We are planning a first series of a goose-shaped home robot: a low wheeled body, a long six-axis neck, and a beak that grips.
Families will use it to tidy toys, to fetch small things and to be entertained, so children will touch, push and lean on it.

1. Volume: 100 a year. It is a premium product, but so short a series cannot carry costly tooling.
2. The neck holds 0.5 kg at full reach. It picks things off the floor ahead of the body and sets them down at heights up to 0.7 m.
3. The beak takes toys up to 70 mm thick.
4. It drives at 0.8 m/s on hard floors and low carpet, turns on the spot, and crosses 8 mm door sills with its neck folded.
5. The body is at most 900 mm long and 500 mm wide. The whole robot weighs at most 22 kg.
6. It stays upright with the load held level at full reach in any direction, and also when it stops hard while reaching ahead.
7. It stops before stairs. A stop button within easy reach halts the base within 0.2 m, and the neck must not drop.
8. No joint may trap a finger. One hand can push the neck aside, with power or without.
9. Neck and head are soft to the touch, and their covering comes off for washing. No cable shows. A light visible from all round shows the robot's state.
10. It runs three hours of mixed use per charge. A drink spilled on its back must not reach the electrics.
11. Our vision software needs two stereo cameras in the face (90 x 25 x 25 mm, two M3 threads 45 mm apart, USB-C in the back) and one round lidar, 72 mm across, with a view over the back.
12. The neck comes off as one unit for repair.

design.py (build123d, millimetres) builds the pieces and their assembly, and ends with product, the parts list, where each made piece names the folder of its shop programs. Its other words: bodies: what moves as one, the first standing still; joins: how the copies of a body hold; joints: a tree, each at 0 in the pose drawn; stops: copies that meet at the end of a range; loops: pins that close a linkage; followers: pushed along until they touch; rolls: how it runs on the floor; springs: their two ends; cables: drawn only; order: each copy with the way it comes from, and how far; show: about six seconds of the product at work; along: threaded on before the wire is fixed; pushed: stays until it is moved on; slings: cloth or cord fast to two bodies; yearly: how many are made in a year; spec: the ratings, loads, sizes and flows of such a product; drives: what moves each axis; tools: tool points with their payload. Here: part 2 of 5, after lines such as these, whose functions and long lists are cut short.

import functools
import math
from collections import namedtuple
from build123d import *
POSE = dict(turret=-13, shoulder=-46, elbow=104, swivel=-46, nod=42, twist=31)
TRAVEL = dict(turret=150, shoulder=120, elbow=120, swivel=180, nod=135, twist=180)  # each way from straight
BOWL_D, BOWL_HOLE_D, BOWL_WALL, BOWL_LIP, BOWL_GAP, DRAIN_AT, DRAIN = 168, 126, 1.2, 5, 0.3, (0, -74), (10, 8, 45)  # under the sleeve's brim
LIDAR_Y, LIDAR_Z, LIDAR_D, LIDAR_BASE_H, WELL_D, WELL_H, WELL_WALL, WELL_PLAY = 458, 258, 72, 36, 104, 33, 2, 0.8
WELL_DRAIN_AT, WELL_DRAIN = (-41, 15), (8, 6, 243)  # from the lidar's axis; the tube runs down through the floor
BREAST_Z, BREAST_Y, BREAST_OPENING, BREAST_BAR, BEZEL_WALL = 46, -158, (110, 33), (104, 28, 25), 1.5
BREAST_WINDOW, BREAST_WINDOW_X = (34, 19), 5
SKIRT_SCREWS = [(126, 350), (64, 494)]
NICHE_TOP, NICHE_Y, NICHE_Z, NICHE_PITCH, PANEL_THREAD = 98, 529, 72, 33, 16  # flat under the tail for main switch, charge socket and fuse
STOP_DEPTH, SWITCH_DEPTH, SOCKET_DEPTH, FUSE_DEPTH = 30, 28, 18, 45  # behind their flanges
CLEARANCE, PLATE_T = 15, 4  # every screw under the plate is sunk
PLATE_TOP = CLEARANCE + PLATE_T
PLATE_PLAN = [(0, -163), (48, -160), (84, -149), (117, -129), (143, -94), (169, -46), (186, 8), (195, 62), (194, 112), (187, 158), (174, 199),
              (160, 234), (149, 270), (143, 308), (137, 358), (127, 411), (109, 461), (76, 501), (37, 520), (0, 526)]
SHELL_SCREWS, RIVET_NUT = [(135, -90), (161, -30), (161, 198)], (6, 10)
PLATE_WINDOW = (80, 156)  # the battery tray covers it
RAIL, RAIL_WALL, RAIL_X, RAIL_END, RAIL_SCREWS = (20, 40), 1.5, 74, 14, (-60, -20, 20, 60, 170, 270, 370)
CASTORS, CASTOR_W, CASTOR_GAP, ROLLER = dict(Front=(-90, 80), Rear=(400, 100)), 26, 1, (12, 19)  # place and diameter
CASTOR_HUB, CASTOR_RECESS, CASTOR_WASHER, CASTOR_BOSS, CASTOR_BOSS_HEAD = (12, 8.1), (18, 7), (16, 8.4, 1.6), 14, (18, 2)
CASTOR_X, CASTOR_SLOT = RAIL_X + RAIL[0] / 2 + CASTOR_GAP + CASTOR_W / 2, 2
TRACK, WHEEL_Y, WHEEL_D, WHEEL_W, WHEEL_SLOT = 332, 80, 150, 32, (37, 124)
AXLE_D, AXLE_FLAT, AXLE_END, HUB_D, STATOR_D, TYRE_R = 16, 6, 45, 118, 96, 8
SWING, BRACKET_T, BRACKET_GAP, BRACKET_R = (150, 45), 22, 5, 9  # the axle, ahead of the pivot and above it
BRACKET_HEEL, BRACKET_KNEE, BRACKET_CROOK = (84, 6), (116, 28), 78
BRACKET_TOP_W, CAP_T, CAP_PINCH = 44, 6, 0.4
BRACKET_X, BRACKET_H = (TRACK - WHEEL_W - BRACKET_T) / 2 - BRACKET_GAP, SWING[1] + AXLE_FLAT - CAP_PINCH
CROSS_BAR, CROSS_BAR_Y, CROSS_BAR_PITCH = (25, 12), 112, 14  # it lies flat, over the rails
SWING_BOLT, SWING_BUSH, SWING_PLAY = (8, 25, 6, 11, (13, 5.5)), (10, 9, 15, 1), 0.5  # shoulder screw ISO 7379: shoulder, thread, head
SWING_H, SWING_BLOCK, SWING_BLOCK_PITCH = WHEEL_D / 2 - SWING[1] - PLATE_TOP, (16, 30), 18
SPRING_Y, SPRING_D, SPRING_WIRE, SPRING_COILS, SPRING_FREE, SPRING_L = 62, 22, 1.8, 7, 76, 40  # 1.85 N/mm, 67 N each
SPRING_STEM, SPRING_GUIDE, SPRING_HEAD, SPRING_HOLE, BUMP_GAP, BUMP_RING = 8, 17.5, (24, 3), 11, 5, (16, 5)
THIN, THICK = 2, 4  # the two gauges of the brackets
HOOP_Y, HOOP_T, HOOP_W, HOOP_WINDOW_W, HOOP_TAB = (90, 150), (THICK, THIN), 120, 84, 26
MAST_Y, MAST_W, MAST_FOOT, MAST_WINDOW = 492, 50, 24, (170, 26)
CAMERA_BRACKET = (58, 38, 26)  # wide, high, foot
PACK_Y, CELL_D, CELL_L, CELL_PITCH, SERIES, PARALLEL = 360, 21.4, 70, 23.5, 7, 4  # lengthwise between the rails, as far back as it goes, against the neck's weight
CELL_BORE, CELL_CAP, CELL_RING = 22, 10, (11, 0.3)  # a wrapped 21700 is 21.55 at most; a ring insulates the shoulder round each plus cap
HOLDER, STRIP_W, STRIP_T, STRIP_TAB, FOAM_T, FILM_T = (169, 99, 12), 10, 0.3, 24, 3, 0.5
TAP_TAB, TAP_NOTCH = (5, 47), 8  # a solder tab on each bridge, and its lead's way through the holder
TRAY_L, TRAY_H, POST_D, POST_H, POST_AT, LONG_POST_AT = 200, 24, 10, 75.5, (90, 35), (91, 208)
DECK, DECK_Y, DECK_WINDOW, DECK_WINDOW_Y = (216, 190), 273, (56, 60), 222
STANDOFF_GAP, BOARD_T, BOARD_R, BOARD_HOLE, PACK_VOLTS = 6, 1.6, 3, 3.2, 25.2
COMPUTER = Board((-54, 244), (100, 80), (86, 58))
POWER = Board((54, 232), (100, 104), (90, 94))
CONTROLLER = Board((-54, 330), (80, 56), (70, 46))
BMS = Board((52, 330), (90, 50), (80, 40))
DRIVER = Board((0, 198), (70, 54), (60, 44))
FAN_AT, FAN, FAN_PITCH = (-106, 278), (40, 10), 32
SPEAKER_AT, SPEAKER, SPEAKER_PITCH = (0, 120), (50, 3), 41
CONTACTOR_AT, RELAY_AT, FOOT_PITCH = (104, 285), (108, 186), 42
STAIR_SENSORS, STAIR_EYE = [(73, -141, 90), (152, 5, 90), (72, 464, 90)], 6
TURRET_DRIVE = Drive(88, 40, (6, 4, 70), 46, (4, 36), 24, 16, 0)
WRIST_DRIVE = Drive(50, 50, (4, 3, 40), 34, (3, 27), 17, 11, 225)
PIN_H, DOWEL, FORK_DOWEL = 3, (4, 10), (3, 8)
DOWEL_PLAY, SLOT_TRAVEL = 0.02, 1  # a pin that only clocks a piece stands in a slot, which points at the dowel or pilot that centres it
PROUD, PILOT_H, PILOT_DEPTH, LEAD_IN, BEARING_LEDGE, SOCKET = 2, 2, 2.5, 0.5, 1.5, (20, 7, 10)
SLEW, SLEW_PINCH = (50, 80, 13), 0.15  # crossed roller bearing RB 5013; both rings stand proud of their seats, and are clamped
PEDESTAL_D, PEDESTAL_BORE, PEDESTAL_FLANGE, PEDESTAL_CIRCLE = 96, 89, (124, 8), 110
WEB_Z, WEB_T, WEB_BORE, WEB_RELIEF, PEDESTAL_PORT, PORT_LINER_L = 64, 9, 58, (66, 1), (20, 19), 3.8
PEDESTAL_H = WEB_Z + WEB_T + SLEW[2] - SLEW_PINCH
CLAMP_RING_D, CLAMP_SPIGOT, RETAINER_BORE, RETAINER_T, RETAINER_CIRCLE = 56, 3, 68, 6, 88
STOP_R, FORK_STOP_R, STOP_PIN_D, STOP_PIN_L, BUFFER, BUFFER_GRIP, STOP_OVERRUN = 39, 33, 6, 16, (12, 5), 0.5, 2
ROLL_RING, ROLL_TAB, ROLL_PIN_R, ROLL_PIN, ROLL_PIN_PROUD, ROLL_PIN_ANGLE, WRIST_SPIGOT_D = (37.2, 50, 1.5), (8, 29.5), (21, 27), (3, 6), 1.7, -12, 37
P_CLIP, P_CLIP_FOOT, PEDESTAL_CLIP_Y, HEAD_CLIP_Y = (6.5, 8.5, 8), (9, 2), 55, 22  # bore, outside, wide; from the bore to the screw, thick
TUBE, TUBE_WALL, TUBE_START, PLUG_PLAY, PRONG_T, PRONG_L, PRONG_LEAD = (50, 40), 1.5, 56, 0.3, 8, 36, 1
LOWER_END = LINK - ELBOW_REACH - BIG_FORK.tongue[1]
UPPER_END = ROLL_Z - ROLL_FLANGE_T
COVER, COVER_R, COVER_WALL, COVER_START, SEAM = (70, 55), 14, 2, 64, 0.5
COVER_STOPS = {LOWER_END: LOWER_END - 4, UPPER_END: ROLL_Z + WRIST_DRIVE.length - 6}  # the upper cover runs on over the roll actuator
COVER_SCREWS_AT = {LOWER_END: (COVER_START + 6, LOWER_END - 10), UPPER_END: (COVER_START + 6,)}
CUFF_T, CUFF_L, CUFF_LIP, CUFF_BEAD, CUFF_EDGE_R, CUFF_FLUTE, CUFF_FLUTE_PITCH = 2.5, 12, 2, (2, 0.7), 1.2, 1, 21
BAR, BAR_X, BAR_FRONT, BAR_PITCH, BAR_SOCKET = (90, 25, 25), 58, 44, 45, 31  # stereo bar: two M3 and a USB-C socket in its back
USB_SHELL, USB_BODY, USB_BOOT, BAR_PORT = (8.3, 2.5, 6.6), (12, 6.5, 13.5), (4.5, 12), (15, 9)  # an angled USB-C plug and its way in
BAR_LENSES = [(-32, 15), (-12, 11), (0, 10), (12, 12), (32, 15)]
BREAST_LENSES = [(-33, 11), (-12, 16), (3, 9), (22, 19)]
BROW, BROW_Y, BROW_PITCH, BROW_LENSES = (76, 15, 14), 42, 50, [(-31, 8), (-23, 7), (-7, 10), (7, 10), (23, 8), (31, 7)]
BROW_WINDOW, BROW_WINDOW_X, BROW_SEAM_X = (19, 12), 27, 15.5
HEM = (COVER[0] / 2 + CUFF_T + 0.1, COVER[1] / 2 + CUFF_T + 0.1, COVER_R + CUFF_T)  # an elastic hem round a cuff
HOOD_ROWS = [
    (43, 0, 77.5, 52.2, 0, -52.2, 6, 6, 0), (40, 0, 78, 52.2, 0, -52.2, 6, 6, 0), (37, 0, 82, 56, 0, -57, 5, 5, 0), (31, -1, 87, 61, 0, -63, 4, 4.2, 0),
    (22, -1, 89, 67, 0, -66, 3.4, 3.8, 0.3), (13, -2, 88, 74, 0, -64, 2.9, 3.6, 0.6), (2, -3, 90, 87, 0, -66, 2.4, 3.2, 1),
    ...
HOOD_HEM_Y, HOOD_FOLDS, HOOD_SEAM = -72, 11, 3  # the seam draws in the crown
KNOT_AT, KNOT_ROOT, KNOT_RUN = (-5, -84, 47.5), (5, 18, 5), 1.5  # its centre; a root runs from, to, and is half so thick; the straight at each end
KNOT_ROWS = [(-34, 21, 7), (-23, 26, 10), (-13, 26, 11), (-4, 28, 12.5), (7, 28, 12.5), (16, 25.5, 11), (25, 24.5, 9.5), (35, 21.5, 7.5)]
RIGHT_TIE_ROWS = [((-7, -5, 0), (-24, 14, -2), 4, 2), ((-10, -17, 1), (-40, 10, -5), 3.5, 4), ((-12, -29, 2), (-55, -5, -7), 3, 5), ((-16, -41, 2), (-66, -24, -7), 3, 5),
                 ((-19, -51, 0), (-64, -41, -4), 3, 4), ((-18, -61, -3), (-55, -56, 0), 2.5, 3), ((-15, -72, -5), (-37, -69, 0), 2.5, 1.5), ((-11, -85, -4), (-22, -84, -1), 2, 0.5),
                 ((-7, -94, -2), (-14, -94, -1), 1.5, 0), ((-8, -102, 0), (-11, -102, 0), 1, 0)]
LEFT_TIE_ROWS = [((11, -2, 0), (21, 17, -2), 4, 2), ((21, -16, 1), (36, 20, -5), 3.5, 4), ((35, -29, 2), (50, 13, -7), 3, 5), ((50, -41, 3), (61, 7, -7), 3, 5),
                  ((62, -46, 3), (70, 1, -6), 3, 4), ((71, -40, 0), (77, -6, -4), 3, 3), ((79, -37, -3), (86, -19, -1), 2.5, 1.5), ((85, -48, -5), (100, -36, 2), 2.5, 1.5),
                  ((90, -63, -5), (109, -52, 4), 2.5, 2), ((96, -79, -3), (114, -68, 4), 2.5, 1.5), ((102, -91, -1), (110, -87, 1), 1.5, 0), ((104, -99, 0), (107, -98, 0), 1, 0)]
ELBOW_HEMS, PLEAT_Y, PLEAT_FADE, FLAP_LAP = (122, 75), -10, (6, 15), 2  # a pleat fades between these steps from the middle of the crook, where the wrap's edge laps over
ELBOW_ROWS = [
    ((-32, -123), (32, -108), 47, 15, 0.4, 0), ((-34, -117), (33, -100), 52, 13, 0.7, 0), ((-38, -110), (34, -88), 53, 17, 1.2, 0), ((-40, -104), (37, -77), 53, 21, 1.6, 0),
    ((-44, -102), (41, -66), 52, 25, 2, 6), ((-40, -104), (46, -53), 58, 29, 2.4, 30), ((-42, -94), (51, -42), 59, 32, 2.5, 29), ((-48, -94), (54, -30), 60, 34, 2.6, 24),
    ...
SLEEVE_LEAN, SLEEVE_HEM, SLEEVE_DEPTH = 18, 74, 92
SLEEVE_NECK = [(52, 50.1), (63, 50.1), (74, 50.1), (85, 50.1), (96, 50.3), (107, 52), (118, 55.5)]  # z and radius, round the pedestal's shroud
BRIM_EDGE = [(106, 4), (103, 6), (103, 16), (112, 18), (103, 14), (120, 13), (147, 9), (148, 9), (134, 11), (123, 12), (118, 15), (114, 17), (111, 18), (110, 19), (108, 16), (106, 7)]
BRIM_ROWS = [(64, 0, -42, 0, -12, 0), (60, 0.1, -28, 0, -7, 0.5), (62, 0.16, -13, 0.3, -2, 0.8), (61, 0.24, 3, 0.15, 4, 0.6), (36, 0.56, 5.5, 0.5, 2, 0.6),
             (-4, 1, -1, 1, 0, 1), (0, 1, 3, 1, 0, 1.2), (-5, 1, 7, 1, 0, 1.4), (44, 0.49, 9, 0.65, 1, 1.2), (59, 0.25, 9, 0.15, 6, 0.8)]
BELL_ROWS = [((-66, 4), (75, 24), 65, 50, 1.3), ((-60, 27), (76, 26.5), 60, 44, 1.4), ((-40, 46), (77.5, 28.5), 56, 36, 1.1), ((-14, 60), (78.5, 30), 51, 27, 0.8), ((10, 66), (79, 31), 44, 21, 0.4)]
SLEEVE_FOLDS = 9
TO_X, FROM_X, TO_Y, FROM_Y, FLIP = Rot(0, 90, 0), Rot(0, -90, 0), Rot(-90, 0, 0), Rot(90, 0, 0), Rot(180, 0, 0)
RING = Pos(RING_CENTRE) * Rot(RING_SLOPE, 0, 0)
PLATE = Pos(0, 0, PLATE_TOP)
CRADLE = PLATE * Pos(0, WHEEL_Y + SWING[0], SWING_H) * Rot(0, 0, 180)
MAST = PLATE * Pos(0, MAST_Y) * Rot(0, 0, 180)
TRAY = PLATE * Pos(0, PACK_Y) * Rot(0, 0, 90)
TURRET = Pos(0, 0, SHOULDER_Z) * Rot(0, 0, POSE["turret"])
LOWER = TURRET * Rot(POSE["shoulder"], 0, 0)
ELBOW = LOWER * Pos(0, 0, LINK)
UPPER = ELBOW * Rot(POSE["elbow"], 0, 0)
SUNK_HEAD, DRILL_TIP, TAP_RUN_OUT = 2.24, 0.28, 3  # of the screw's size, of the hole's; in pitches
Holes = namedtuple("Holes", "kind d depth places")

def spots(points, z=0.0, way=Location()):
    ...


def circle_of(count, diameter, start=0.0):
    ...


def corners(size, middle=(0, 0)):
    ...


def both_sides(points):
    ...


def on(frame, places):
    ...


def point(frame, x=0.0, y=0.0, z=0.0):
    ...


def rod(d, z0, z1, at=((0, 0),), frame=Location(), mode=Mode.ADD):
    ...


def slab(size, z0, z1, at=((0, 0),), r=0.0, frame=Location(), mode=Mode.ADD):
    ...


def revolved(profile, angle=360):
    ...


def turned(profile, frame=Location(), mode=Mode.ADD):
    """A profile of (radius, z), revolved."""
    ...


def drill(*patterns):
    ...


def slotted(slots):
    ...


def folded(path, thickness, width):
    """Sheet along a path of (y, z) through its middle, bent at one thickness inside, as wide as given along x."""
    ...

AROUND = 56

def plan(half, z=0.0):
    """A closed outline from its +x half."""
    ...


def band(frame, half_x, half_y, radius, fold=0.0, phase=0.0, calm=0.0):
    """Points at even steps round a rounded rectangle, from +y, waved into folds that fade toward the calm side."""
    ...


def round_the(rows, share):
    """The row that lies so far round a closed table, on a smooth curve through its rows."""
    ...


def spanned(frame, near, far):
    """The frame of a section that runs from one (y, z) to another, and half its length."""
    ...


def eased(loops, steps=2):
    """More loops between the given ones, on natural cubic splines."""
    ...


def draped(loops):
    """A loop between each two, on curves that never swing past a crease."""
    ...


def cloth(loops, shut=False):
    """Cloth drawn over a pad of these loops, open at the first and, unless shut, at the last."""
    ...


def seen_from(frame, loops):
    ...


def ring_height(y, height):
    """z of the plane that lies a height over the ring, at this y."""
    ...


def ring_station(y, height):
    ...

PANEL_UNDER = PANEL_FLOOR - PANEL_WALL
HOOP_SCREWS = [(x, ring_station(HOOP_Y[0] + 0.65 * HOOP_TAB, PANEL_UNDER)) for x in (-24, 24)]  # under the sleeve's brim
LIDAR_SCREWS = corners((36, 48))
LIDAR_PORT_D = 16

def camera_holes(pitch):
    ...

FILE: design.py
def camera(size, radius, lenses, pitch):
    """A camera bar with its back on z = 0, a sunk front and domed lenses."""
    depth = size[2]
    with BuildPart() as bar:
        slab(size, 0, depth, r=radius)
        chamfer(bar.edges().group_by(Axis.Z)[-1], 0.5)
        if size[1] > 20:
            slab((size[0] - 5, size[1] - 5), depth - 0.6, depth, r=radius, mode=Mode.SUBTRACT)
        for x, d in lenses:
            turned([(0, 0), (d / 2, 0), (d / 2, -1), (0.36 * d, -2.2), (0.3 * d, -2.2), (0.2 * d, -1.5), (0, -1.2)], Pos(x, 0, depth), Mode.SUBTRACT)
        drill(camera_holes(pitch))
    return bar.part


def make_breast_camera():
    with BuildPart() as bar:
        add(camera(BREAST_BAR, BREAST_BAR[1] / 2, BREAST_LENSES, BAR_PITCH))
        slab(BREAST_WINDOW, BREAST_BAR[2] - 1.1, BREAST_BAR[2], [(BREAST_WINDOW_X, 0)], r=2, mode=Mode.SUBTRACT)
    return bar.part


def make_side_camera():
    with BuildPart() as bar:
        add(camera(BAR, BAR[1] / 2, BAR_LENSES, BAR_PITCH))
        slab((USB_SHELL[1] + 0.06, USB_SHELL[0] + 0.06), 0, USB_SHELL[2] + 0.2, [(BAR_SOCKET, 0)], r=2, mode=Mode.SUBTRACT)
    return bar.part


def make_brow_camera():
    with BuildPart() as bar:
        add(camera(BROW, 4, BROW_LENSES, BROW_PITCH))
        slab(BROW_WINDOW, BROW[2] - 0.7, BROW[2], both_sides([(BROW_WINDOW_X, 0)]), r=4.5, mode=Mode.SUBTRACT)
        slab((SEAM, BROW[1]), BROW[2] - 0.7, BROW[2], both_sides([(BROW_SEAM_X, 0)]), mode=Mode.SUBTRACT)
    return bar.part


# ================================================================ link covers and cloth
def cover_holes(end):
    return Holes("sunk", 3, (COVER[1] - TUBE[1]) / 2, [Pos(0, COVER[1] / 2, z) * TO_Y for z in COVER_SCREWS_AT[end]])


def cuff_bead():
    """The bead inside a cuff's mouth, and its groove in the covers."""
    wide, high = CUFF_BEAD
    with BuildPart(mode=Mode.PRIVATE) as bead:
        slab([size + 2 for size in COVER], 0, wide, r=COVER_R + 1)
        slab([size - 2 * high for size in COVER], 0, wide, r=COVER_R - high, mode=Mode.SUBTRACT)
    return bead.part


def link_cover(end):
    """One half of a link's cover; its screws lie under the cuffs."""
    stop = COVER_STOPS[end]
    with BuildPart() as cover:
        slab(COVER, COVER_START, stop, r=COVER_R)
        slab([size - 2 * COVER_WALL for size in COVER], COVER_START, stop, r=COVER_R - COVER_WALL, mode=Mode.SUBTRACT)
        add([Pos(0, 0, z) * cuff_bead() for z in (COVER_START + CUFF_L - CUFF_BEAD[0], stop - CUFF_L)], mode=Mode.SUBTRACT)
        split(bisect_by=Plane.XZ.offset(-SEAM / 2), keep=Keep.BOTTOM)
        rod(10, TUBE[1] / 2, COVER[1] / 2 - 1, [(0, -z) for z in COVER_SCREWS_AT[end]], TO_Y)  # bosses
        for z in (COVER_START + 6, end - 10):  # steadying ribs
            slab((COVER[0] / 2 - TUBE[0] / 2 - 1.4, 3), z - 1, z + 1, both_sides([((COVER[0] + TUBE[0]) / 4 - 0.5, TUBE[1] / 2 - 4)]))
        drill(cover_holes(end))
    return cover.part


def make_lower_cover():
    return link_cover(LOWER_END)


def make_upper_cover():
    return link_cover(UPPER_END)


def make_cuff():
    with BuildPart() as cuff:
        slab([size + 2 * CUFF_T for size in COVER], -CUFF_LIP, CUFF_L, r=COVER_R + CUFF_T)
        fillet(cuff.edges().group_by(Axis.Z)[-1], CUFF_EDGE_R)
        rod(CUFF_FLUTE, 0, CUFF_L, [(k * CUFF_FLUTE_PITCH, side * (COVER[1] / 2 + CUFF_T)) for k in (-1, 0, 1) for side in (-1, 1)], mode=Mode.SUBTRACT)
        slab(COVER, 0, CUFF_L, r=COVER_R, mode=Mode.SUBTRACT)
        slab([size - 2 * COVER_WALL for size in COVER], -CUFF_LIP, 0, r=COVER_R - COVER_WALL, mode=Mode.SUBTRACT)
        add(Pos(0, 0, CUFF_L - CUFF_BEAD[0]) * cuff_bead())
    return cuff.part


def hem(link, station, lean):
    """Points round a cuff, in a plane that leans about x."""
    return [point(link, p.X, p.Y, station + p.Y * math.tan(math.radians(lean))) for p in band(Location(), *HEM)]


def gathered(frame, rows, calm, swirl=0.7):
    loops = []
    for k, (near, far, half, radius, fold, *_) in enumerate(rows):
        section, length = spanned(frame, near, far)
        loops.append(band(section, half, length, radius, fold, swirl * k, calm))
    return loops


def pleated(loop, depth, lap):
    """A loop of the elbow sleeve with its crook drawn in toward the joint, and one side lapped over the other."""
    points = []
    for k, p in enumerate(loop):
        steps = AROUND // 2 - k
        fade = min(1, max(0, (abs(steps) - PLEAT_FADE[0]) / (PLEAT_FADE[1] - PLEAT_FADE[0])))
        inward = max(depth, lap * (steps <= 0) + lap / 2 * (steps == 0)) * (1 + math.cos(math.pi * fade)) / 2
        points.append(p + (point(ELBOW, point(ELBOW.inverse(), *p).X / 2, PLEAT_Y) - p).normalized() * inward)
    return points


SHOULDER_SLEEVE = LOWER * Rot(SLEEVE_LEAN, 0, 0)
ELBOW_SLEEVE = ELBOW * Rot(POSE["elbow"] - 90, 0, 0)


@functools.cache
def shoulder_sleeve_loops():
    """Its lower hem is tucked through the back panel and rings the pedestal."""
    sunk = [band(Pos(0, 0, z) * Rot(0, 0, POSE["turret"]), r, r, r) for z, r in SLEEVE_NECK]
    brim = []
    for k, (radius, of_radius, height, of_height, shift, fold) in enumerate(BRIM_ROWS):
        frame, loop = RING * Pos(0, ring_station(0, 0) + shift) * Rot(0, 0, POSE["turret"]), []
        for i in range(AROUND):
            t, (edge_r, edge_h) = 2 * math.pi * i / AROUND, round_the(BRIM_EDGE, i / AROUND)
            r = radius + of_radius * edge_r + fold * math.sin(SLEEVE_FOLDS * t + 0.35 * k - 3.5 + 1.3 * math.sin(2 * t))
            loop.append(point(frame, -r * math.sin(t), r * math.cos(t), height + of_height * edge_h))
        brim.append(loop)
    top = [hem(LOWER, SLEEVE_HEM - drop, SLEEVE_LEAN) for drop in (3, 0)]
    return draped(seen_from(SHOULDER_SLEEVE, sunk + brim + gathered(TURRET, BELL_ROWS, 0) + top))


@functools.cache
def elbow_sleeve_loops():
    low, high = ELBOW_HEMS
    lower = [hem(ELBOW, -low + rise, POSE["elbow"] - 90) for rise in (0, 3)]
    upper = [hem(UPPER, high - drop, 0) for drop in (3, 0)]
    crook = [pleated(loop, depth, FLAP_LAP * min(1, fold / 2)) for loop, (*_, fold, depth) in zip(gathered(ELBOW, ELBOW_ROWS, math.pi, 0.45), ELBOW_ROWS)]
    return eased(seen_from(ELBOW_SLEEVE, lower + crook + upper))


@functools.cache
def hood_loops():
    loops = []
    for k, (z, x, half, top, widest, bottom, above, below, fold) in enumerate(HOOD_ROWS):
        loop = []
        for i in range(AROUND):
            t = 2 * math.pi * i / AROUND
            across, up = math.sin(t), -math.cos(t)
            n, high = (above, top - widest) if up > 0 else (below, widest - bottom)
            r = (abs(across) ** n + abs(up) ** n) ** (-1 / n)
            wave = fold * math.cos(HOOD_FOLDS * (t - math.pi) + 0.45 * (k - 8) * across) - HOOD_SEAM * min(1, fold) * (i == AROUND // 2)
            loop.append(Vector(x + (half * r + wave) * across, widest + (high * r + wave) * up, z))
        loops.append(loop)
    return eased(loops)


def strand(inner, outer, half, fold=0.0):
    """Points round a flat tube of cloth that runs from one edge to the other."""
    inner, outer = Vector(inner), Vector(outer)
    across = (outer - inner) / 2
    out = (Vector(0, 0, 1) - across.normalized() * across.normalized().Z).normalized()
    turns = [2 * math.pi * k / 28 for k in range(28)]
    return [inner + across * (1 - math.cos(t)) + out * (half * math.sin(t) + fold * math.cos(1.5 * math.pi * math.cos(t) + 2.4)) for t in turns]


def knot_loop(angle, reach=KNOT_ROOT[1], half=KNOT_ROOT[2]):
    ray = Vector(math.sin(math.radians(angle)), math.cos(math.radians(angle)), 0)
    return strand(ray * KNOT_ROOT[0], ray * reach, half)


KNOT = Pos(KNOT_AT) * Rot(0, 0, 45)  # the roots of the ties lie square to each other


def root_loop(side):
    return [p + Vector(side, -1, 0).normalized() * KNOT_RUN for p in knot_loop(45 * side)]


def knot_loops():
    return draped(seen_from(Rot(0, 0, 45), [root_loop(-1), knot_loop(-45), *(knot_loop(*row) for row in KNOT_ROWS), knot_loop(45), root_loop(1)]))


def tie_loops(rows, side):
    return eased(seen_from(Rot(0, 0, 45), [root_loop(side), *([p - Vector(0, math.sqrt(2) * KNOT_RUN, 0) for p in strand(*row)] for row in rows)]))


def make_shoulder_sleeve():
    with BuildPart() as sleeve:
        add(cloth(shoulder_sleeve_loops()))
        split(bisect_by=Plane.XY.offset(-SLEEVE_DEPTH), keep=Keep.TOP)
    return sleeve.part


def make_elbow_sleeve():
    with BuildPart() as sleeve:
        add(cloth(elbow_sleeve_loops()))
    return sleeve.part


def make_hood():
    with BuildPart() as hood:
        add(cloth(hood_loops()))
        split(bisect_by=Plane.XZ.offset(-HOOD_HEM_Y), keep=Keep.BOTTOM)
    return hood.part


def make_knot():
    with BuildPart() as knot:
        add(cloth(knot_loops()))
    return knot.part


def make_left_tie():
    with BuildPart() as tie:
        add(cloth(tie_loops(LEFT_TIE_ROWS, 1), shut=True))
    return tie.part


def make_right_tie():
    with BuildPart() as tie:
        add(cloth(tie_loops(RIGHT_TIE_ROWS, -1), shut=True))
    return tie.part


# ================================================================ chassis
def board_holes(board):
    return corners(board.holes, board.at)


def flat_points(places):
    return [(place.position.X, place.position.Y) for place in places]


WHEEL_BRACKETS = [CRADLE * Pos(side * BRACKET_X, 0) for side in (-1, 1)]
CAP_SCREWS = [(0, -14), (0, 14)]
CROSS_BAR_L, CROSS_BAR_AT = 2 * BRACKET_X - BRACKET_T, (CROSS_BAR_Y, BRACKET_H - CROSS_BAR[1] / 2)
BRACKET_FACE = Pos(BRACKET_T / 2, 0)
BRACKET_HOLES = [
    Holes("reamed", SWING_BUSH[0], BRACKET_T, [BRACKET_FACE * TO_X]),
    Holes("clear", 5, BRACKET_T, [BRACKET_FACE * Pos(0, *CROSS_BAR_AT) * Pos(0, side * CROSS_BAR_PITCH / 2) * TO_X for side in (-1, 1)]),
    Holes("blind", 5, 14, on(Pos(0, SWING[0]), spots(CAP_SCREWS, BRACKET_H))),
    Holes("plain", SPRING_HOLE, 2 * BRACKET_R, [Pos(0, SPRING_Y, BRACKET_R)]),
]
CROSS_BAR_HOLES = Holes("blind", 5, 15, [turn * Pos(0, side * CROSS_BAR_PITCH / 2, CROSS_BAR_L / 2) for turn in (TO_X, FROM_X) for side in (-1, 1)])
SWING_BLOCK_X = CROSS_BAR_L / 2 - SWING_BUSH[3] - SWING_PLAY - SWING_BLOCK[0] / 2
SWING_BLOCKS = [CRADLE * Pos(side * SWING_BLOCK_X, 0, -SWING_H) for side in (1, -1)]
SWING_BLOCK_HOLES = [
    Holes("blind", 5, 10, spots([(0, side * SWING_BLOCK_PITCH / 2) for side in (-1, 1)], 0, FLIP)),
    Holes("tapped", SWING_BOLT[2], SWING_BLOCK[0], [Pos(SWING_BLOCK[0] / 2, 0, SWING_H) * TO_X]),
]
SPRING_SEATS = [place * Pos(0, SPRING_Y, BRACKET_R) for place in WHEEL_BRACKETS]
# The cradle drops until its heels meet the plate, 9 at the wheels, and rises 10.5 until it meets the rubber rings on the spring posts.
DROOP = math.degrees(math.asin(SWING_H / math.hypot(*BRACKET_HEEL)) - math.atan2(BRACKET_HEEL[1], BRACKET_HEEL[0]))
BUMP = math.degrees(math.atan2(BUMP_GAP, SPRING_Y + BUMP_RING[0] / 2))
RAILS = [PLATE * Pos(side * RAIL_X, 0) for side in (1, -1)]
RAIL_ENDS = (CASTORS["Front"][0] - RAIL_END, CASTORS["Rear"][0] + RAIL_END)
RAIL_HOLES = [
    Holes("plain", RIVET_NUT[0], RAIL_WALL, spots([(0, y) for y in RAIL_SCREWS], 0, FLIP) + [Pos(0, 0, RAIL[1])]),
    Holes("reamed", CASTOR_BOSS, RAIL[0], [Pos(RAIL[0] / 2, y, d / 2 - PLATE_TOP) * TO_X for y, d in CASTORS.values()]),
]
RAIL_FEET = both_sides([(RAIL_X, y) for y in RAIL_SCREWS])
HOOP_FEET = [both_sides([((HOOP_W + HOOP_WINDOW_W) / 4, y - HOOP_TAB + 7)]) for y in HOOP_Y]
MAST_FEET = Holes("tapped", 4, THICK, spots(both_sides([(16, 8 - MAST_FOOT)]), 0, FLIP))
MAST_SCREWS = flat_points(on(MAST, MAST_FEET.places))
CAMERA_BACK = BREAST_Y + BREAST_BAR[2]
CAMERA_FEET = [(x, CAMERA_BACK + CAMERA_BRACKET[2] - 7) for x in (-18, 18)]
TRAY_POSTS = corners([2 * size for size in POST_AT])
POSTS, LONG_POSTS = flat_points(on(TRAY, spots(TRAY_POSTS))), both_sides([LONG_POST_AT])
STAIR_PLACES = [Pos(side * x, y, PLATE_TOP) * Rot(0, 0, side * turn) for x, y, turn in STAIR_SENSORS for side in (1, -1)]
STAIR_SCREW = (0, 6)
FAN_SCREWS = corners((FAN_PITCH, FAN_PITCH), FAN_AT)[1:3]
SPEAKER_SCREWS = corners((SPEAKER_PITCH, SPEAKER_PITCH), SPEAKER_AT)[1:3]
RELAYS = both_sides([RELAY_AT])
FOOT_SCREWS = [(x, y + side * FOOT_PITCH / 2) for x, y in (CONTACTOR_AT, *RELAYS) for side in (-1, 1)]
PEDESTAL_SCREWS, PEDESTAL_DOWELS = circle_of(6, PEDESTAL_CIRCLE), circle_of(3, PEDESTAL_CIRCLE, 270)[:2]
BLOCK_SCREWS = [p for place in SWING_BLOCKS for p in flat_points(on(place, SWING_BLOCK_HOLES[0].places))]
STAIR_SCREWS = flat_points([place * Pos(*STAIR_SCREW) for place in STAIR_PLACES])
STANDOFF_D = 4.2
PLATE_HOLES = [
    Holes("sunk", 5, PLATE_T, spots(PEDESTAL_SCREWS + BLOCK_SCREWS, 0, FLIP)),
    Holes("reamed", DOWEL[0] + DOWEL_PLAY, PLATE_T, spots(PEDESTAL_DOWELS[:1], PLATE_T)),
    Holes("sunk", 4, PLATE_T, spots(both_sides(SHELL_SCREWS + SKIRT_SCREWS) + RAIL_FEET + POSTS + LONG_POSTS + MAST_SCREWS + flat_points(SPRING_SEATS), 0, FLIP)),
    Holes("tapped", 4, PLATE_T, spots(HOOP_FEET[0] + HOOP_FEET[1] + CAMERA_FEET + FOOT_SCREWS, PLATE_T)),
    Holes("tapped", 3, PLATE_T, spots(STAIR_SCREWS + FAN_SCREWS + SPEAKER_SCREWS, PLATE_T)),
    Holes("plain", STANDOFF_D, PLATE_T, spots(board_holes(DRIVER), PLATE_T)),
]
# The pedestal's front dowel stands in a reamed hole, and the other clocks it in a slot.
DOWEL_LINE = Vector(PEDESTAL_DOWELS[1]) - Vector(PEDESTAL_DOWELS[0])
PLATE_DOWEL_SLOT = Holes("slot", DOWEL[0] + DOWEL_PLAY, PLATE_T, spots(PEDESTAL_DOWELS[1:], PLATE_T, Location(Plane((0, 0, 0), DOWEL_LINE, (0, 0, 1)))))


def make_floor_plate():
    with BuildPart() as plate:
        extrude(plan(PLATE_PLAN), PLATE_T, dir=(0, 0, 1))
        with BuildSketch():
            with Locations(*both_sides([(TRACK / 2, WHEEL_Y - 1)])):
                RectangleRounded(*WHEEL_SLOT, TYRE_R + 2)
            for y, d in CASTORS.values():
                chord = 2 * math.sqrt(PLATE_TOP * (d - PLATE_TOP))
                with Locations(*both_sides([(CASTOR_X, y)])):
                    RectangleRounded(CASTOR_W + 2 * CASTOR_SLOT, math.ceil(chord) + 2 * CASTOR_SLOT, ROLLER[0] / 2 + CASTOR_SLOT)
            with Locations((0, PACK_Y)):
                RectangleRounded(*PLATE_WINDOW, 10)
            for middle, length in ((FAN_AT, 24), (SPEAKER_AT, 30)):
                with Locations(middle), GridLocations(0, 10, 1, 3):
                    SlotOverall(length, 5)
            with Locations(*flat_points([place * Pos(0, -4) for place in STAIR_PLACES])):
                Circle(STAIR_EYE / 2 + 1)
            with Locations(DRAIN_AT):
                Circle(DRAIN[0] / 2 + 0.5)
            with Locations((WELL_DRAIN_AT[0], LIDAR_Y + WELL_DRAIN_AT[1])):
                Circle(WELL_DRAIN[0] / 2 + 0.5)
        extrude(amount=PLATE_T, mode=Mode.SUBTRACT)
        drill(*PLATE_HOLES)
        slotted(PLATE_DOWEL_SLOT)
    return plate.part


def make_rail():
    along = Pos(0, 0, RAIL[1] / 2) * TO_Y
    with BuildPart() as rail:
        slab(RAIL, *RAIL_ENDS, r=RAIL_WALL, frame=along)
        slab([size - 2 * RAIL_WALL for size in RAIL], *RAIL_ENDS, frame=along, mode=Mode.SUBTRACT)
        drill(*RAIL_HOLES)
    return rail.part


BOSS_R = CASTOR_BOSS / 2 + 0.02  # pressed into both walls of the rail
CASTOR_BOSS_PROFILE = [(BOSS_R - LEAD_IN, 0), (BOSS_R, -LEAD_IN), (BOSS_R, -RAIL[0]), (CASTOR_BOSS_HEAD[0] / 2, -RAIL[0]), (CASTOR_BOSS_HEAD[0] / 2, -RAIL[0] - CASTOR_BOSS_HEAD[1])]
CASTOR_BOSS_HOLE = Holes("tapped", 8, RAIL[0] + CASTOR_BOSS_HEAD[1], [Location()])


def make_castor_boss():
    """Takes a castor's axle screw, and keeps it from crushing the rail."""
    with BuildPart() as boss:
        turned([(0, 0), *CASTOR_BOSS_PROFILE, (0, -CASTOR_BOSS_HOLE.depth)])
        drill(CASTOR_BOSS_HOLE)
    return boss.part

def make_wheel_bracket():
    """A leading arm, with its pivot at the origin."""
    (heel, drop), r, nose, back = BRACKET_HEEL, BRACKET_R, SWING[0] + BRACKET_TOP_W / 2, CROSS_BAR_Y - CROSS_BAR[0] / 2
    with BuildPart() as bracket:
        with BuildSketch(Plane.YZ) as side:
            Polygon((0, -r), (heel, -drop), BRACKET_KNEE, (nose, BRACKET_KNEE[1]), (nose, BRACKET_H), (back, BRACKET_H), (BRACKET_CROOK, r), (0, r), align=None)
            fillet([side.vertices().sort_by_distance((*corner, 0))[0] for corner in ((BRACKET_CROOK, r), BRACKET_KNEE)], 7)
            Circle(r)
            with Locations((SWING[0], SWING[1] + AXLE_D / 2)):
                SlotCenterToCenter(AXLE_D, AXLE_D, rotation=90, mode=Mode.SUBTRACT)
        extrude(amount=BRACKET_T / 2, both=True)
        drill(*BRACKET_HOLES)
    return bracket.part


def make_cross_bar():
    with BuildPart() as bar:
        Box(CROSS_BAR_L, *CROSS_BAR)
        drill(CROSS_BAR_HOLES)
    return bar.part


def make_swing_block():
    with BuildPart() as block:
        slab(SWING_BLOCK, 0, SWING_H + BRACKET_R)
        drill(*SWING_BLOCK_HOLES)
    return block.part


SPRING_BASE = SWING_H + BRACKET_R
SPRING_TOP, SPRING_SHOULDER = SPRING_BASE + SPRING_L, SPRING_BASE + BUMP_GAP + BUMP_RING[1]
SPRING_POST_PROFILE = [
    (SPRING_STEM / 2 - LEAD_IN, 0), (SPRING_STEM / 2, LEAD_IN), (SPRING_STEM / 2, SPRING_SHOULDER), (SPRING_GUIDE / 2, SPRING_SHOULDER),
    (SPRING_GUIDE / 2, SPRING_TOP), (SPRING_HEAD[0] / 2, SPRING_TOP), (SPRING_HEAD[0] / 2, SPRING_TOP + SPRING_HEAD[1])]
SPRING_POST_HOLE = Holes("blind", 4, 10, [FLIP])


def make_spring_post():
    with BuildPart() as post:
        turned([(0, 0), *SPRING_POST_PROFILE, (0, SPRING_POST_PROFILE[-1][1])])
        drill(SPRING_POST_HOLE)
    return post.part


def make_bump_ring():
    return sleeve(BUMP_RING[0], SPRING_STEM - BUFFER_GRIP, BUMP_RING[1])


def make_wheel_spring():
    return sleeve(SPRING_D, SPRING_D - 2 * SPRING_WIRE, SPRING_L)


def make_axle_cap():
    with BuildPart() as cap:
        slab((BRACKET_T, BRACKET_TOP_W), 0, CAP_T, r=3)
        drill(Holes("clear", 5, CAP_T, spots(CAP_SCREWS, CAP_T)))
    return cap.part


def make_hub_stator():
    with BuildPart() as stator:
        rod(AXLE_D, -AXLE_END, 0)
        slab((4, AXLE_D), -AXLE_END, -WHEEL_W / 2 - 3, [(AXLE_FLAT + 2, 0)], mode=Mode.SUBTRACT)
        rod(STATOR_D, 1 - WHEEL_W / 2, WHEEL_W / 2 - 8)
    return stator.part


def make_hub_rotor():
    half, r = WHEEL_W / 2, HUB_D / 2
    with BuildPart() as rotor:
        turned([(0, half - 3), (16, half - 3), (18, half - 5), (r - 12, half - 5), (r - 8, half), (r, half), (r, -half), (STATOR_D / 2 + 0.3, -half), (STATOR_D / 2 + 0.3, half - 7.7), (0, half - 7.7)])
    return rotor.part


def make_tyre():
    with BuildPart() as tyre:
        rod(WHEEL_D, -WHEEL_W / 2, WHEEL_W / 2)
        fillet(tyre.edges().filter_by(GeomType.CIRCLE), TYRE_R)
        rod(HUB_D, -WHEEL_W / 2, WHEEL_W / 2, mode=Mode.SUBTRACT)
    return tyre.part


CASTOR_HUB_ENDS = (CASTOR_WASHER[2] - CASTOR_GAP - CASTOR_W / 2, CASTOR_W / 2 - CASTOR_RECESS[1])


def make_castor_hub():
    """The inner rings of the wheel's two bearings, and the spacer between them."""
    with BuildPart() as hub:
        rod(CASTOR_HUB[0], *CASTOR_HUB_ENDS)
        rod(CASTOR_HUB[1], *CASTOR_HUB_ENDS, mode=Mode.SUBTRACT)
    return hub.part


def castor_wheel(end):
    r, (thick, long), half = CASTORS[end][1] / 2, ROLLER, CASTOR_W / 2
    count, tip = round(r / 5), math.sqrt(r ** 2 - (long / 2) ** 2) - r + thick / 2
    with BuildPart(mode=Mode.PRIVATE) as roller:
        with BuildSketch():
            with BuildLine():
                ThreePointArc((tip, -long / 2), (thick / 2, 0), (tip, long / 2))
                Polyline((tip, long / 2), (1.5, long / 2), (1.5, long / 2 + 1), (0, long / 2 + 1), (0, -long / 2 - 1), (1.5, -long / 2 - 1), (1.5, -long / 2), (tip, -long / 2))
            make_face()
        revolve(axis=Axis.Y)
    with BuildPart() as wheel:
        rod(2 * (r - thick - 3), -half, half)
        for z, start in ((half - thick / 2, 0), (thick / 2 - half, 180 / count)):
            with BuildSketch(Plane.XY.offset(z)):
                Circle(r - 2)
                with PolarLocations(r, count, start):
                    Rectangle(2 * thick + 1, long + 1, mode=Mode.SUBTRACT)
            extrude(amount=thick / 3, both=True)
            add([Rot(0, 0, start + 360 * k / count) * Pos(r - thick / 2, 0, z) * Rot(0, 90, 0) * roller.part for k in range(count)])
        rod(CASTOR_HUB[0] + 0.1, -half, half, mode=Mode.SUBTRACT)
        rod(CASTOR_RECESS[0], CASTOR_HUB_ENDS[1] - 0.5, half, mode=Mode.SUBTRACT)
        rod(CASTOR_RECESS[0], -half, CASTOR_HUB_ENDS[0] + 0.5, mode=Mode.SUBTRACT)
    return wheel.part


HOOP_TOP = Holes("tapped", 3, HOOP_T[0], on(Pos(0, -HOOP_Y[0], -PLATE_TOP) * RING, spots(HOOP_SCREWS, PANEL_UNDER)))


def hoop_path(k):
    middle = HOOP_T[k] / 2
    return [(-HOOP_TAB, middle), (0, middle), *((run, ring_height(HOOP_Y[k] + run, PANEL_UNDER - middle) - PLATE_TOP) for run in (0, HOOP_TAB))]


def support_hoop(k, *holes):
    """Stands on the floor plate and carries the back panel on its sloping top."""
    y, thick, knee = HOOP_Y[k], HOOP_T[k], hoop_path(k)[2][1]
    with BuildPart() as support:
        add(folded(hoop_path(k), thick, HOOP_W))
        slab((HOOP_WINDOW_W, 2 * (knee - 20)), -HOOP_TAB, thick, r=16, frame=TO_Y, mode=Mode.SUBTRACT)
        drill(Holes("clear", 4, thick, spots([(x, foot - y) for x, foot in HOOP_FEET[k]], thick)), *holes)
    return support.part


def make_front_hoop():
    return support_hoop(0, HOOP_TOP)


def make_rear_hoop():
    return support_hoop(1)


MAST_H, MAST_REACH = LIDAR_Z - WELL_WALL - PLATE_TOP, MAST_Y - LIDAR_Y
MAST_PATH = [(-MAST_FOOT, THICK / 2), (0, THICK / 2), (0, MAST_H - THICK / 2), (MAST_REACH + 32, MAST_H - THICK / 2)]
MAST_HOLES = Holes("clear", 3, THICK, on(Pos(0, MAST_REACH), spots(LIDAR_SCREWS, MAST_H)))


def make_tail_mast():
    with BuildPart() as mast:
        add(folded(MAST_PATH, THICK, MAST_W))
        slab(MAST_WINDOW[::-1], -THICK, THICK, [(0, -MAST_H / 2)], r=MAST_WINDOW[1] / 2, frame=TO_Y, mode=Mode.SUBTRACT)
        rod(LIDAR_PORT_D, MAST_H - THICK, MAST_H, [(0, MAST_REACH)], mode=Mode.SUBTRACT)
        drill(MAST_FEET, MAST_HOLES)
    return mast.part


CAMERA_BRACKET_PATH = [(THIN / 2, CAMERA_BRACKET[1]), (THIN / 2, THIN / 2), (CAMERA_BRACKET[2], THIN / 2)]


def make_camera_bracket():
    with BuildPart() as bracket:
        add(folded(CAMERA_BRACKET_PATH, THIN, CAMERA_BRACKET[0]))
        drill(Holes("clear", 4, THIN, spots([(x, y - CAMERA_BACK) for x, y in CAMERA_FEET], THIN)),
              Holes("clear", 3, THIN, [Pos(side * BAR_PITCH / 2, THIN, BREAST_Z - PLATE_TOP) * TO_Y for side in (-1, 1)]),
              Holes("plain", 12, THIN, [Pos(0, THIN, BREAST_Z - PLATE_TOP) * TO_Y]))
    return bracket.part


# ---------------------------------------------------------------- battery: 7 in series, 4 in parallel
PACK = TRAY * Pos(0, 0, THIN + (POST_H - CELL_L) / 2)
ROWS_Y = [(j - (PARALLEL - 1) / 2) * CELL_PITCH for j in range(PARALLEL)]
CELLS = [((i - (SERIES - 1) / 2) * CELL_PITCH, y) for i in range(SERIES) for y in ROWS_Y]
BRIDGES = [Pos(side * (2 * k - 1.5) * CELL_PITCH, 0, z) for side, z in ((1, -STRIP_T), (-1, CELL_L)) for k in range(3)]
TERMINALS = [Pos(-3 * CELL_PITCH, 0, -STRIP_T) * Rot(0, 0, 180), Pos(3 * CELL_PITCH, 0, CELL_L)]


def cell_places():
    """Every second group stands on its head."""
    return [PACK * Pos(x, y) * (Pos(0, 0, CELL_L) * FLIP if k // PARALLEL % 2 else Location()) for k, (x, y) in enumerate(CELLS)]


def make_cell():
    with BuildPart() as cell:
        rod(CELL_D, 0, CELL_L - CELL_RING[1])
        chamfer(cell.edges().filter_by(GeomType.CIRCLE), 0.4)
        rod(CELL_CAP, CELL_L - CELL_RING[1], CELL_L)
    return cell.part


def make_cell_holder():
    r, high = CELL_BORE / 2, HOLDER[2]
    with BuildPart() as holder:
        slab(HOLDER, 0, high, r=10)
        rod(6, high, CELL_L / 2, corners((5 * CELL_PITCH, 2 * CELL_PITCH)))
        add([place * revolved([(0, 0), (r, 0), (r, high - 1.5), (r + 0.4, high), (0, high)]) for place in spots(CELLS)], mode=Mode.SUBTRACT)
        rod(TAP_NOTCH, 0, high, [(place.position.X, side * HOLDER[1] / 2) for place in BRIDGES for side in (-1, 1)], mode=Mode.SUBTRACT)
    return holder.part


def make_bridge_strip():
    with BuildPart() as strip:
        slab((CELL_PITCH + STRIP_W, 3 * CELL_PITCH + STRIP_W), 0, STRIP_T, r=3)
        slab(TAP_TAB, 0, STRIP_T, [(0, TAP_TAB[1] / 2)], r=1)
        slab((CELL_PITCH - STRIP_W,) * 2, 0, STRIP_T, [(0, k * CELL_PITCH) for k in (-1, 0, 1)], r=3, mode=Mode.SUBTRACT)
    return strip.part


def make_terminal_strip():
    with BuildPart() as strip:
        slab((2 * STRIP_W, 3 * CELL_PITCH + STRIP_W), 0, STRIP_T, [(STRIP_W / 4, 0)], r=3)
        slab((STRIP_TAB, 3 * STRIP_W), 0, STRIP_T, [(STRIP_TAB / 2, 0)], r=3)
    return strip.part


PAD = [size - 4 for size in HOLDER[:2]]


def make_foam_pad():
    with BuildPart() as pad:
        slab(PAD, 0, FOAM_T, r=8)
    return pad.part


def make_insulator():
    """Keeps the strips and their tabs off the tray and the deck."""
    with BuildPart() as film:
        slab(PAD, 0, FILM_T, r=8)
        slab((TRAY_L, 5 * STRIP_W), 0, FILM_T, r=4)
    return film.part


TRAY_HALF = HOLDER[1] / 2 + 0.3 + THIN / 2
TRAY_PATH = [(-TRAY_HALF, TRAY_H), (-TRAY_HALF, THIN / 2), (TRAY_HALF, THIN / 2), (TRAY_HALF, TRAY_H)]


def make_battery_tray():
    with BuildPart() as tray:
        add(folded(TRAY_PATH, THIN, TRAY_L))
        fillet(tray.edges().filter_by(Axis.Y).group_by(Axis.Z)[-1], 5)
        drill(Holes("clear", 4, THIN, spots(TRAY_POSTS, THIN)))
    return tray.part


def post_holes(high):
    return Holes("blind", 4, 9, [Pos(0, 0, high), FLIP])


def post(high):
    with BuildPart() as pillar:
        rod(POST_D, 0, high)
        chamfer(pillar.edges().filter_by(GeomType.CIRCLE), LEAD_IN)
        drill(post_holes(high))
    return pillar.part


def make_deck_post():
    return post(POST_H)


def make_long_post():
    return post(POST_H + THIN)


DECK_BOARDS = [COMPUTER, POWER, CONTROLLER, BMS]
DECK_STANDOFFS = [hole for board in DECK_BOARDS for hole in board_holes(board)]
DECK_HOLES = Holes("plain", STANDOFF_D, THIN, spots(DECK_STANDOFFS, THIN))


def make_board_deck():
    """Carries the boards, and runs on to the rear as the battery's lid."""
    with BuildPart() as deck:
        slab(DECK, 0, THIN, [(0, DECK_Y)], r=8)
        slab((HOLDER[1], TRAY_L), 0, THIN, [(0, PACK_Y)], r=8)
        slab(DECK_WINDOW, 0, THIN, [(board.at[0], DECK_WINDOW_Y) for board in DECK_BOARDS[:2]], r=6, mode=Mode.SUBTRACT)
        drill(DECK_HOLES, Holes("clear", 4, THIN, spots(POSTS + LONG_POSTS, THIN)))
    return deck.part


# ---------------------------------------------------------------- boards and other electrics
def bare_board(board):
    slab(board.size, 0, BOARD_T, r=BOARD_R)
    drill(Holes("plain", BOARD_HOLE, BOARD_T, spots(corners(board.holes), BOARD_T)))


def make_power_board():
    with BuildPart() as board:
        bare_board(POWER)
    return board.part


def make_controller_board():
    with BuildPart() as board:
        bare_board(CONTROLLER)
    return board.part


def make_computer():
    with BuildPart() as computer:
        bare_board(COMPUTER)
        slab((70, 45), BOARD_T, 8, [(0, 8)])  # module
        slab((60, 40), 8, 26, [(0, 8)], r=3)  # heat sink with its fan
        slab((2, 40), 12, 26, [(x, 8) for x in (-26, -22, 22, 26)], mode=Mode.SUBTRACT)
        rod(36, 20, 26, [(0, 8)], mode=Mode.SUBTRACT)
        rod(14, 20, 25, [(0, 8)])
        slab((14, 17), BOARD_T, 17, [(x, -31.5) for x in (-28, -10, 8)])  # USB and Ethernet sockets
        slab((9, 14), BOARD_T, 12, [(27, -33)])  # supply socket
    return computer.part


def make_battery_manager():
    with BuildPart() as manager:
        bare_board(BMS)
        slab((56, 26), BOARD_T, 9, [(0, 4)], r=2)  # switching transistors under their plate
        slab((10, 16), BOARD_T, 10, [(-39, 0), (39, 0)])  # power terminals
        slab((22, 6), BOARD_T, 8, [(0, -21)])  # balance socket
        slab((10, 6), BOARD_T, 8, [(-20, 21), (0, 21), (20, 21)])  # switch, charge and data sockets
    return manager.part


def make_wheel_driver():
    with BuildPart() as driver:
        bare_board(DRIVER)
        slab((40, 26), BOARD_T, 14, [(0, -6)])
        slab((3, 26), 6, 14, [(x, -6) for x in range(-15, 16, 6)], mode=Mode.SUBTRACT)
        slab((9, 24), BOARD_T, 12, [(-30, 0), (30, 0)])  # motor terminals
        slab((14, 8), BOARD_T, 10, [(-10, 22), (10, 22)])  # supply and CAN sockets
    return driver.part


def make_fan():
    side, high = FAN
    with BuildPart() as fan:
        slab((side, side), 0, high, r=4)
        rod(side - 2, 0, high, mode=Mode.SUBTRACT)
        slab((side - 1, 3), high - 1.5, high)
        rod(20, 1, high)
        with PolarLocations(13, 7):
            with Locations((0, 0, 4.5)):
                Box(10, 8, 0.8, rotation=(35, 0, 0))
        drill(Holes("clear", 3, high, spots(corners((FAN_PITCH, FAN_PITCH)), high)))
    return fan.part


def make_loudspeaker():
    side, flange = SPEAKER
    with BuildPart() as speaker:
        slab((side, side), 0, flange, r=5)
        turned([(0, flange), (22, flange), (14, 12), (14, 20), (0, 20)])
        turned([(0, 0), (21, 0), (7, 7), (0, 5)], mode=Mode.SUBTRACT)
        drill(Holes("clear", 3, flange, spots(corners((SPEAKER_PITCH, SPEAKER_PITCH)), flange)))
    return speaker.part


def footed(size):
    """A case with two feet that take M4."""
    slab((size[0], FOOT_PITCH + 10), 0, THIN, r=4)
    slab(size, THIN, size[2], r=2)
    drill(Holes("clear", 4, THIN, spots([(0, -FOOT_PITCH / 2), (0, FOOT_PITCH / 2)], THIN)))


def make_contactor():
    with BuildPart() as contactor:
        footed((28, 30, 32))
        slab((6, 8), 32, 38, corners((14, 16)))
    return contactor.part


def make_brake_relay():
    with BuildPart() as relay:
        footed((22, 28, 30))
        slab((5, 0.8), 30, 36, [(x, y) for x in (-5, 5) for y in (-10, -3, 3, 10)])  # tabs: two changeover contacts and the coil
    return relay.part


def make_stair_sensor():
    with BuildPart() as sensor:
        slab((12, 22), 0, THIN, r=2)
        slab((12, 12), THIN, 8, [(0, -4)], r=1)
        rod(STAIR_EYE, -3, 0, [(0, -4)])
        drill(Holes("clear", 3, THIN, spots([STAIR_SCREW], THIN)))
    return sensor.part


def panel_fitting(depth):
    """A flange on the panel and a threaded barrel behind it."""
    r = PANEL_THREAD / 2
    turned([(0, -depth), (r - 2, -depth), (r - 2, -12), (r, -12), (r, 0), (r + 2, 0), (r + 2, 1.5), (r + 1, 2.5), (0, 2.5)])


def make_stop_body():
    with BuildPart() as body:
        panel_fitting(STOP_DEPTH)
        rod(10.2, -8, 2.5, mode=Mode.SUBTRACT)
    return body.part


def make_stop_knob():
    with BuildPart() as knob:
        turned([(0, -5), (5, -5), (5, 7), (14, 7), (15, 9), (14, 13), (8, 15), (0, 16)])
    return knob.part


def make_main_switch():
    with BuildPart() as switch:
        panel_fitting(SWITCH_DEPTH)
        turned([(5.5, 2.5), (6.5, 2.5), (6.5, 1.5), (5.5, 1.5)], mode=Mode.SUBTRACT)
    return switch.part


def make_fuse_holder():
    with BuildPart() as holder:
        panel_fitting(FUSE_DEPTH)
        turned([(0, 2.5), (7, 2.5), (7, 9), (6, 10), (0, 10)])
        slab((14, 1.5), 8, 10, mode=Mode.SUBTRACT)
    return holder.part


def make_charge_socket():
    with BuildPart() as socket:
        panel_fitting(SOCKET_DEPTH)
        rod(12, -6, 2.5, mode=Mode.SUBTRACT)
        rod(2.4, -6, 0, [(-3, 0), (3, 0)])
    return socket.part


def nut(d, flats, high):
    with BuildPart() as body:
        with BuildSketch():
            RegularPolygon(flats / 2, 6, major_radius=False)
            Circle(d / 2, mode=Mode.SUBTRACT)
        extrude(amount=high)
    return body.part


def sleeve(outside, bore, length):
    with BuildPart() as body:
        rod(outside, 0, length)
        rod(bore, 0, length, mode=Mode.SUBTRACT)
    return body.part


def screw(standard, d, length):
    """The face that bears on the work lies on z = 0; a countersunk screw's top does."""
    r, tip = d / 2, 0.12 * d
    head = {"ISO4762": [(r, 0), (0.75 * d + 0.5, 0), (0.75 * d + 0.5, 0.9 * d), (0.65 * d + 0.5, d), (0, d)],
            "ISO7380": [(r, 0), (0.95 * d, 0), (0.95 * d, 0.1 * d), (0.75 * d, 0.36 * d), (0.42 * d, 0.55 * d), (0, 0.55 * d)],
            "ISO10642": [(r, r - SUNK_HEAD * r), (SUNK_HEAD * r, 0), (0, 0)]}[standard]
    with BuildPart() as body:
        turned([(0, -length), (r - tip, -length), (r, tip - length), *head])
        with BuildSketch(Plane.XY.offset(head[-1][1])):
            RegularPolygon((0.4 if standard == "ISO4762" else 0.32) * d, 6, major_radius=False)
        extrude(amount=-0.4 * d, mode=Mode.SUBTRACT)
    return body.part


def shoulder_screw(d, length, thread_d, thread_l, head):
    """Its shoulder seats on z = 0."""
    top = length + head[1]
    with BuildPart() as body:
        turned([(0, -thread_l), (thread_d / 2 - 0.4, -thread_l), (thread_d / 2, 0.4 - thread_l), (thread_d / 2, 0), (d / 2 - 0.2, 0), (d / 2, 0.2), (d / 2, length), (head[0] / 2, length), (head[0] / 2, top), (0, top)])
        with BuildSketch(Plane.XY.offset(top)):
            RegularPolygon(d / 4, 6, major_radius=False)
        extrude(amount=-0.6 * head[1], mode=Mode.SUBTRACT)
    return body.part


def flanged_bush(shaft, outside, length, flange_d, flange_t):
    with BuildPart() as bush:
        add(sleeve(outside, shaft + 0.06, length))
        add(Pos(0, 0, length) * sleeve(flange_d, shaft + 0.06, flange_t))
    return bush.part


def insert(d, length):
    with BuildPart() as body:
        rod(d + 1, -length, 0)
        rod(d, -length, 0, mode=Mode.SUBTRACT)
    return body.part


def dowel(d, length):
    with BuildPart() as pin:
        rod(d, 0, length)
        chamfer(pin.edges().filter_by(GeomType.CIRCLE), 0.1 * d)
    return pin.part


# ================================================================ neck
# An actuator has its back on z = 0 and its output flange toward +z; its two bus sockets lie on the +x side.
def case_spots(drive):
    count, _, circle = drive.screws
    return circle_of(count, circle, 30 * (count == 6))


def case_holes(drive):
    face = (drive.length, Location()) if drive is TURRET_DRIVE else (0, FLIP)
    return Holes("blind", drive.screws[1], 2 * drive.screws[1], spots(case_spots(drive), *face))


def flange_spots(drive):
    return circle_of(6, drive.flange_screws[1], 30)


def flange_holes(drive):
    return Holes("blind", drive.flange_screws[0], 2 * drive.flange_screws[0], spots(flange_spots(drive), drive.length + PROUD))


def case_pin(drive):
    return circle_of(1, drive.screws[2], drive.pin)


def flange_pin(drive):
    return circle_of(1, drive.flange_screws[1])


CASE_STOP_SPOT = circle_of(1, 2 * ROLL_PIN_R[0], ROLL_PIN_ANGLE)


def locating_pin(d, place):
    r = d / 2 - 0.01
    turned([(0, 0), (r, 0), (r, PIN_H - LEAD_IN), (r - LEAD_IN, PIN_H), (0, PIN_H)], place)


def actuator_case(drive):
    r, length = drive.d / 2, drive.length
    ribs = [p for z in (0.5 * length, 0.58 * length, 0.66 * length) for p in ((r, z), (r - 1, z), (r - 1, z + 1.5), (r, z + 1.5))]
    with BuildPart() as case:
        turned([(drive.bore / 2, 0), (r - 1, 0), (r, 1), *ribs, (r, length - 1), (r - 1, length), (drive.flange_d / 2 + 0.2, length),
                (drive.flange_d / 2 + 0.2, length - 10.2), (drive.bore / 2, length - 10.2)])
        if drive.bore:  # the hollow-shaft sizes have a spigot round the output
            spigot, top = (WEB_BORE if drive is TURRET_DRIVE else WRIST_SPIGOT_D) / 2 - 0.01, length + PROUD - 0.2
            turned([(drive.flange_d / 2 + 0.2, length), (spigot, length), (spigot, top - 0.3), (spigot - 0.3, top), (drive.flange_d / 2 + 0.2, top)])
        if drive is TURRET_DRIVE:
            locating_pin(drive.screws[1], *spots(case_pin(drive), length))
            slab((10, 22), -SOCKET[1], 0, [(24, 0)])
        else:
            turned([(drive.bore / 2, 0), (drive.bore / 2, -PILOT_H), (drive.pilot / 2 - 0.3, -PILOT_H), (drive.pilot / 2 - 0.01, 0.3 - PILOT_H), (drive.pilot / 2 - 0.01, 0)])
            locating_pin(drive.screws[1], *spots(case_pin(drive), 0, FLIP))
            slab((SOCKET[1] + 2, SOCKET[0]), 2, 2 + SOCKET[2], [(r + SOCKET[1] / 2 - 1, 0)])
        drill(case_holes(drive))
        if drive is WRIST_DRIVE:
            rod(ROLL_PIN[0], length + ROLL_PIN_PROUD - ROLL_PIN[1], length, CASE_STOP_SPOT, mode=Mode.SUBTRACT)  # the locating hole in its front
    return case.part


def actuator_output(drive):
    r, top, pilot = drive.flange_d / 2, drive.length + PROUD, drive.pilot / 2 - 0.01
    with BuildPart() as output:
        turned([(drive.bore / 2, drive.length - 10), (r, drive.length - 10), (r, top), (pilot, top), (pilot, top + PILOT_H - 0.3), (pilot - 0.3, top + PILOT_H), (drive.bore / 2, top + PILOT_H)])
        locating_pin(drive.flange_screws[0], *spots(flange_pin(drive), top))
        drill(flange_holes(drive))
    return output.part


def bearing_ring(size, outer):
    """A ring of a bearing (bore, outside, width); the outer takes the balls and seals with it."""
    bore, outside, width = size
    split_d = bore + (0.317 if size != SLEW else 0.44) * (outside - bore)
    return sleeve(outside, split_d + 0.2, width) if outer else sleeve(split_d, bore, width)


# ---------------------------------------------------------------- turret
def buffer_spots(r, travel):
    """Two buffers that a pin, which starts on -y, meets just beyond a joint's travel."""
    angle = math.radians(travel + STOP_OVERRUN) + 2 * math.asin((STOP_PIN_D + BUFFER[0]) / 4 / r)
    return [(side * r * math.sin(angle), -r * math.cos(angle)) for side in (-1, 1)]


SEAT_Z = WEB_Z + WEB_T
BUFFER_SPOTS, FORK_BUFFER_SPOTS = buffer_spots(STOP_R, TRAVEL["turret"]), [(y, x) for x, y in buffer_spots(FORK_STOP_R, TRAVEL["elbow"])]  # the shoulder travels as far as the elbow
RETAINER_SCREWS = circle_of(6, RETAINER_CIRCLE)
PEDESTAL_PROFILE = [
    (PEDESTAL_BORE / 2 + LEAD_IN, 0), (PEDESTAL_FLANGE[0] / 2, 0), (PEDESTAL_FLANGE[0] / 2, PEDESTAL_FLANGE[1]), (PEDESTAL_D / 2, PEDESTAL_FLANGE[1]),
    (PEDESTAL_D / 2, PEDESTAL_H), (SLEW[1] / 2 + LEAD_IN, PEDESTAL_H), (SLEW[1] / 2, PEDESTAL_H - LEAD_IN), (SLEW[1] / 2, SEAT_Z), (WEB_RELIEF[0] / 2, SEAT_Z),
    (WEB_RELIEF[0] / 2, SEAT_Z - WEB_RELIEF[1]), (WEB_BORE / 2, SEAT_Z - WEB_RELIEF[1]), (WEB_BORE / 2, WEB_Z + LEAD_IN), (WEB_BORE / 2 + LEAD_IN, WEB_Z),
    (PEDESTAL_BORE / 2, WEB_Z), (PEDESTAL_BORE / 2, LEAD_IN)]
SUNK_DEPTH = 5  # of the counterbores under the bearing
PEDESTAL_HOLES = [
    Holes("tapped", 5, PEDESTAL_FLANGE[1], spots(PEDESTAL_SCREWS, 0, FLIP)),
    Holes("reamed", DOWEL[0], PEDESTAL_FLANGE[1], spots(PEDESTAL_DOWELS, 0, FLIP)),
    Holes("flat", 7.5, SUNK_DEPTH, spots(case_spots(TURRET_DRIVE) + case_pin(TURRET_DRIVE), SEAT_Z)),
    Holes("clear", 4, WEB_T, spots(case_spots(TURRET_DRIVE), SEAT_Z)),
    Holes("blind", 3, 7, spots(RETAINER_SCREWS, PEDESTAL_H)),
    Holes("tapped", 3, PEDESTAL_FLANGE[1], [Pos(P_CLIP_FOOT[0], PEDESTAL_CLIP_Y) * FLIP]),
    Holes("plain", PEDESTAL_PORT[0], 8, [Pos(0, PEDESTAL_D / 2, PEDESTAL_PORT[1]) * TO_Y]),
]
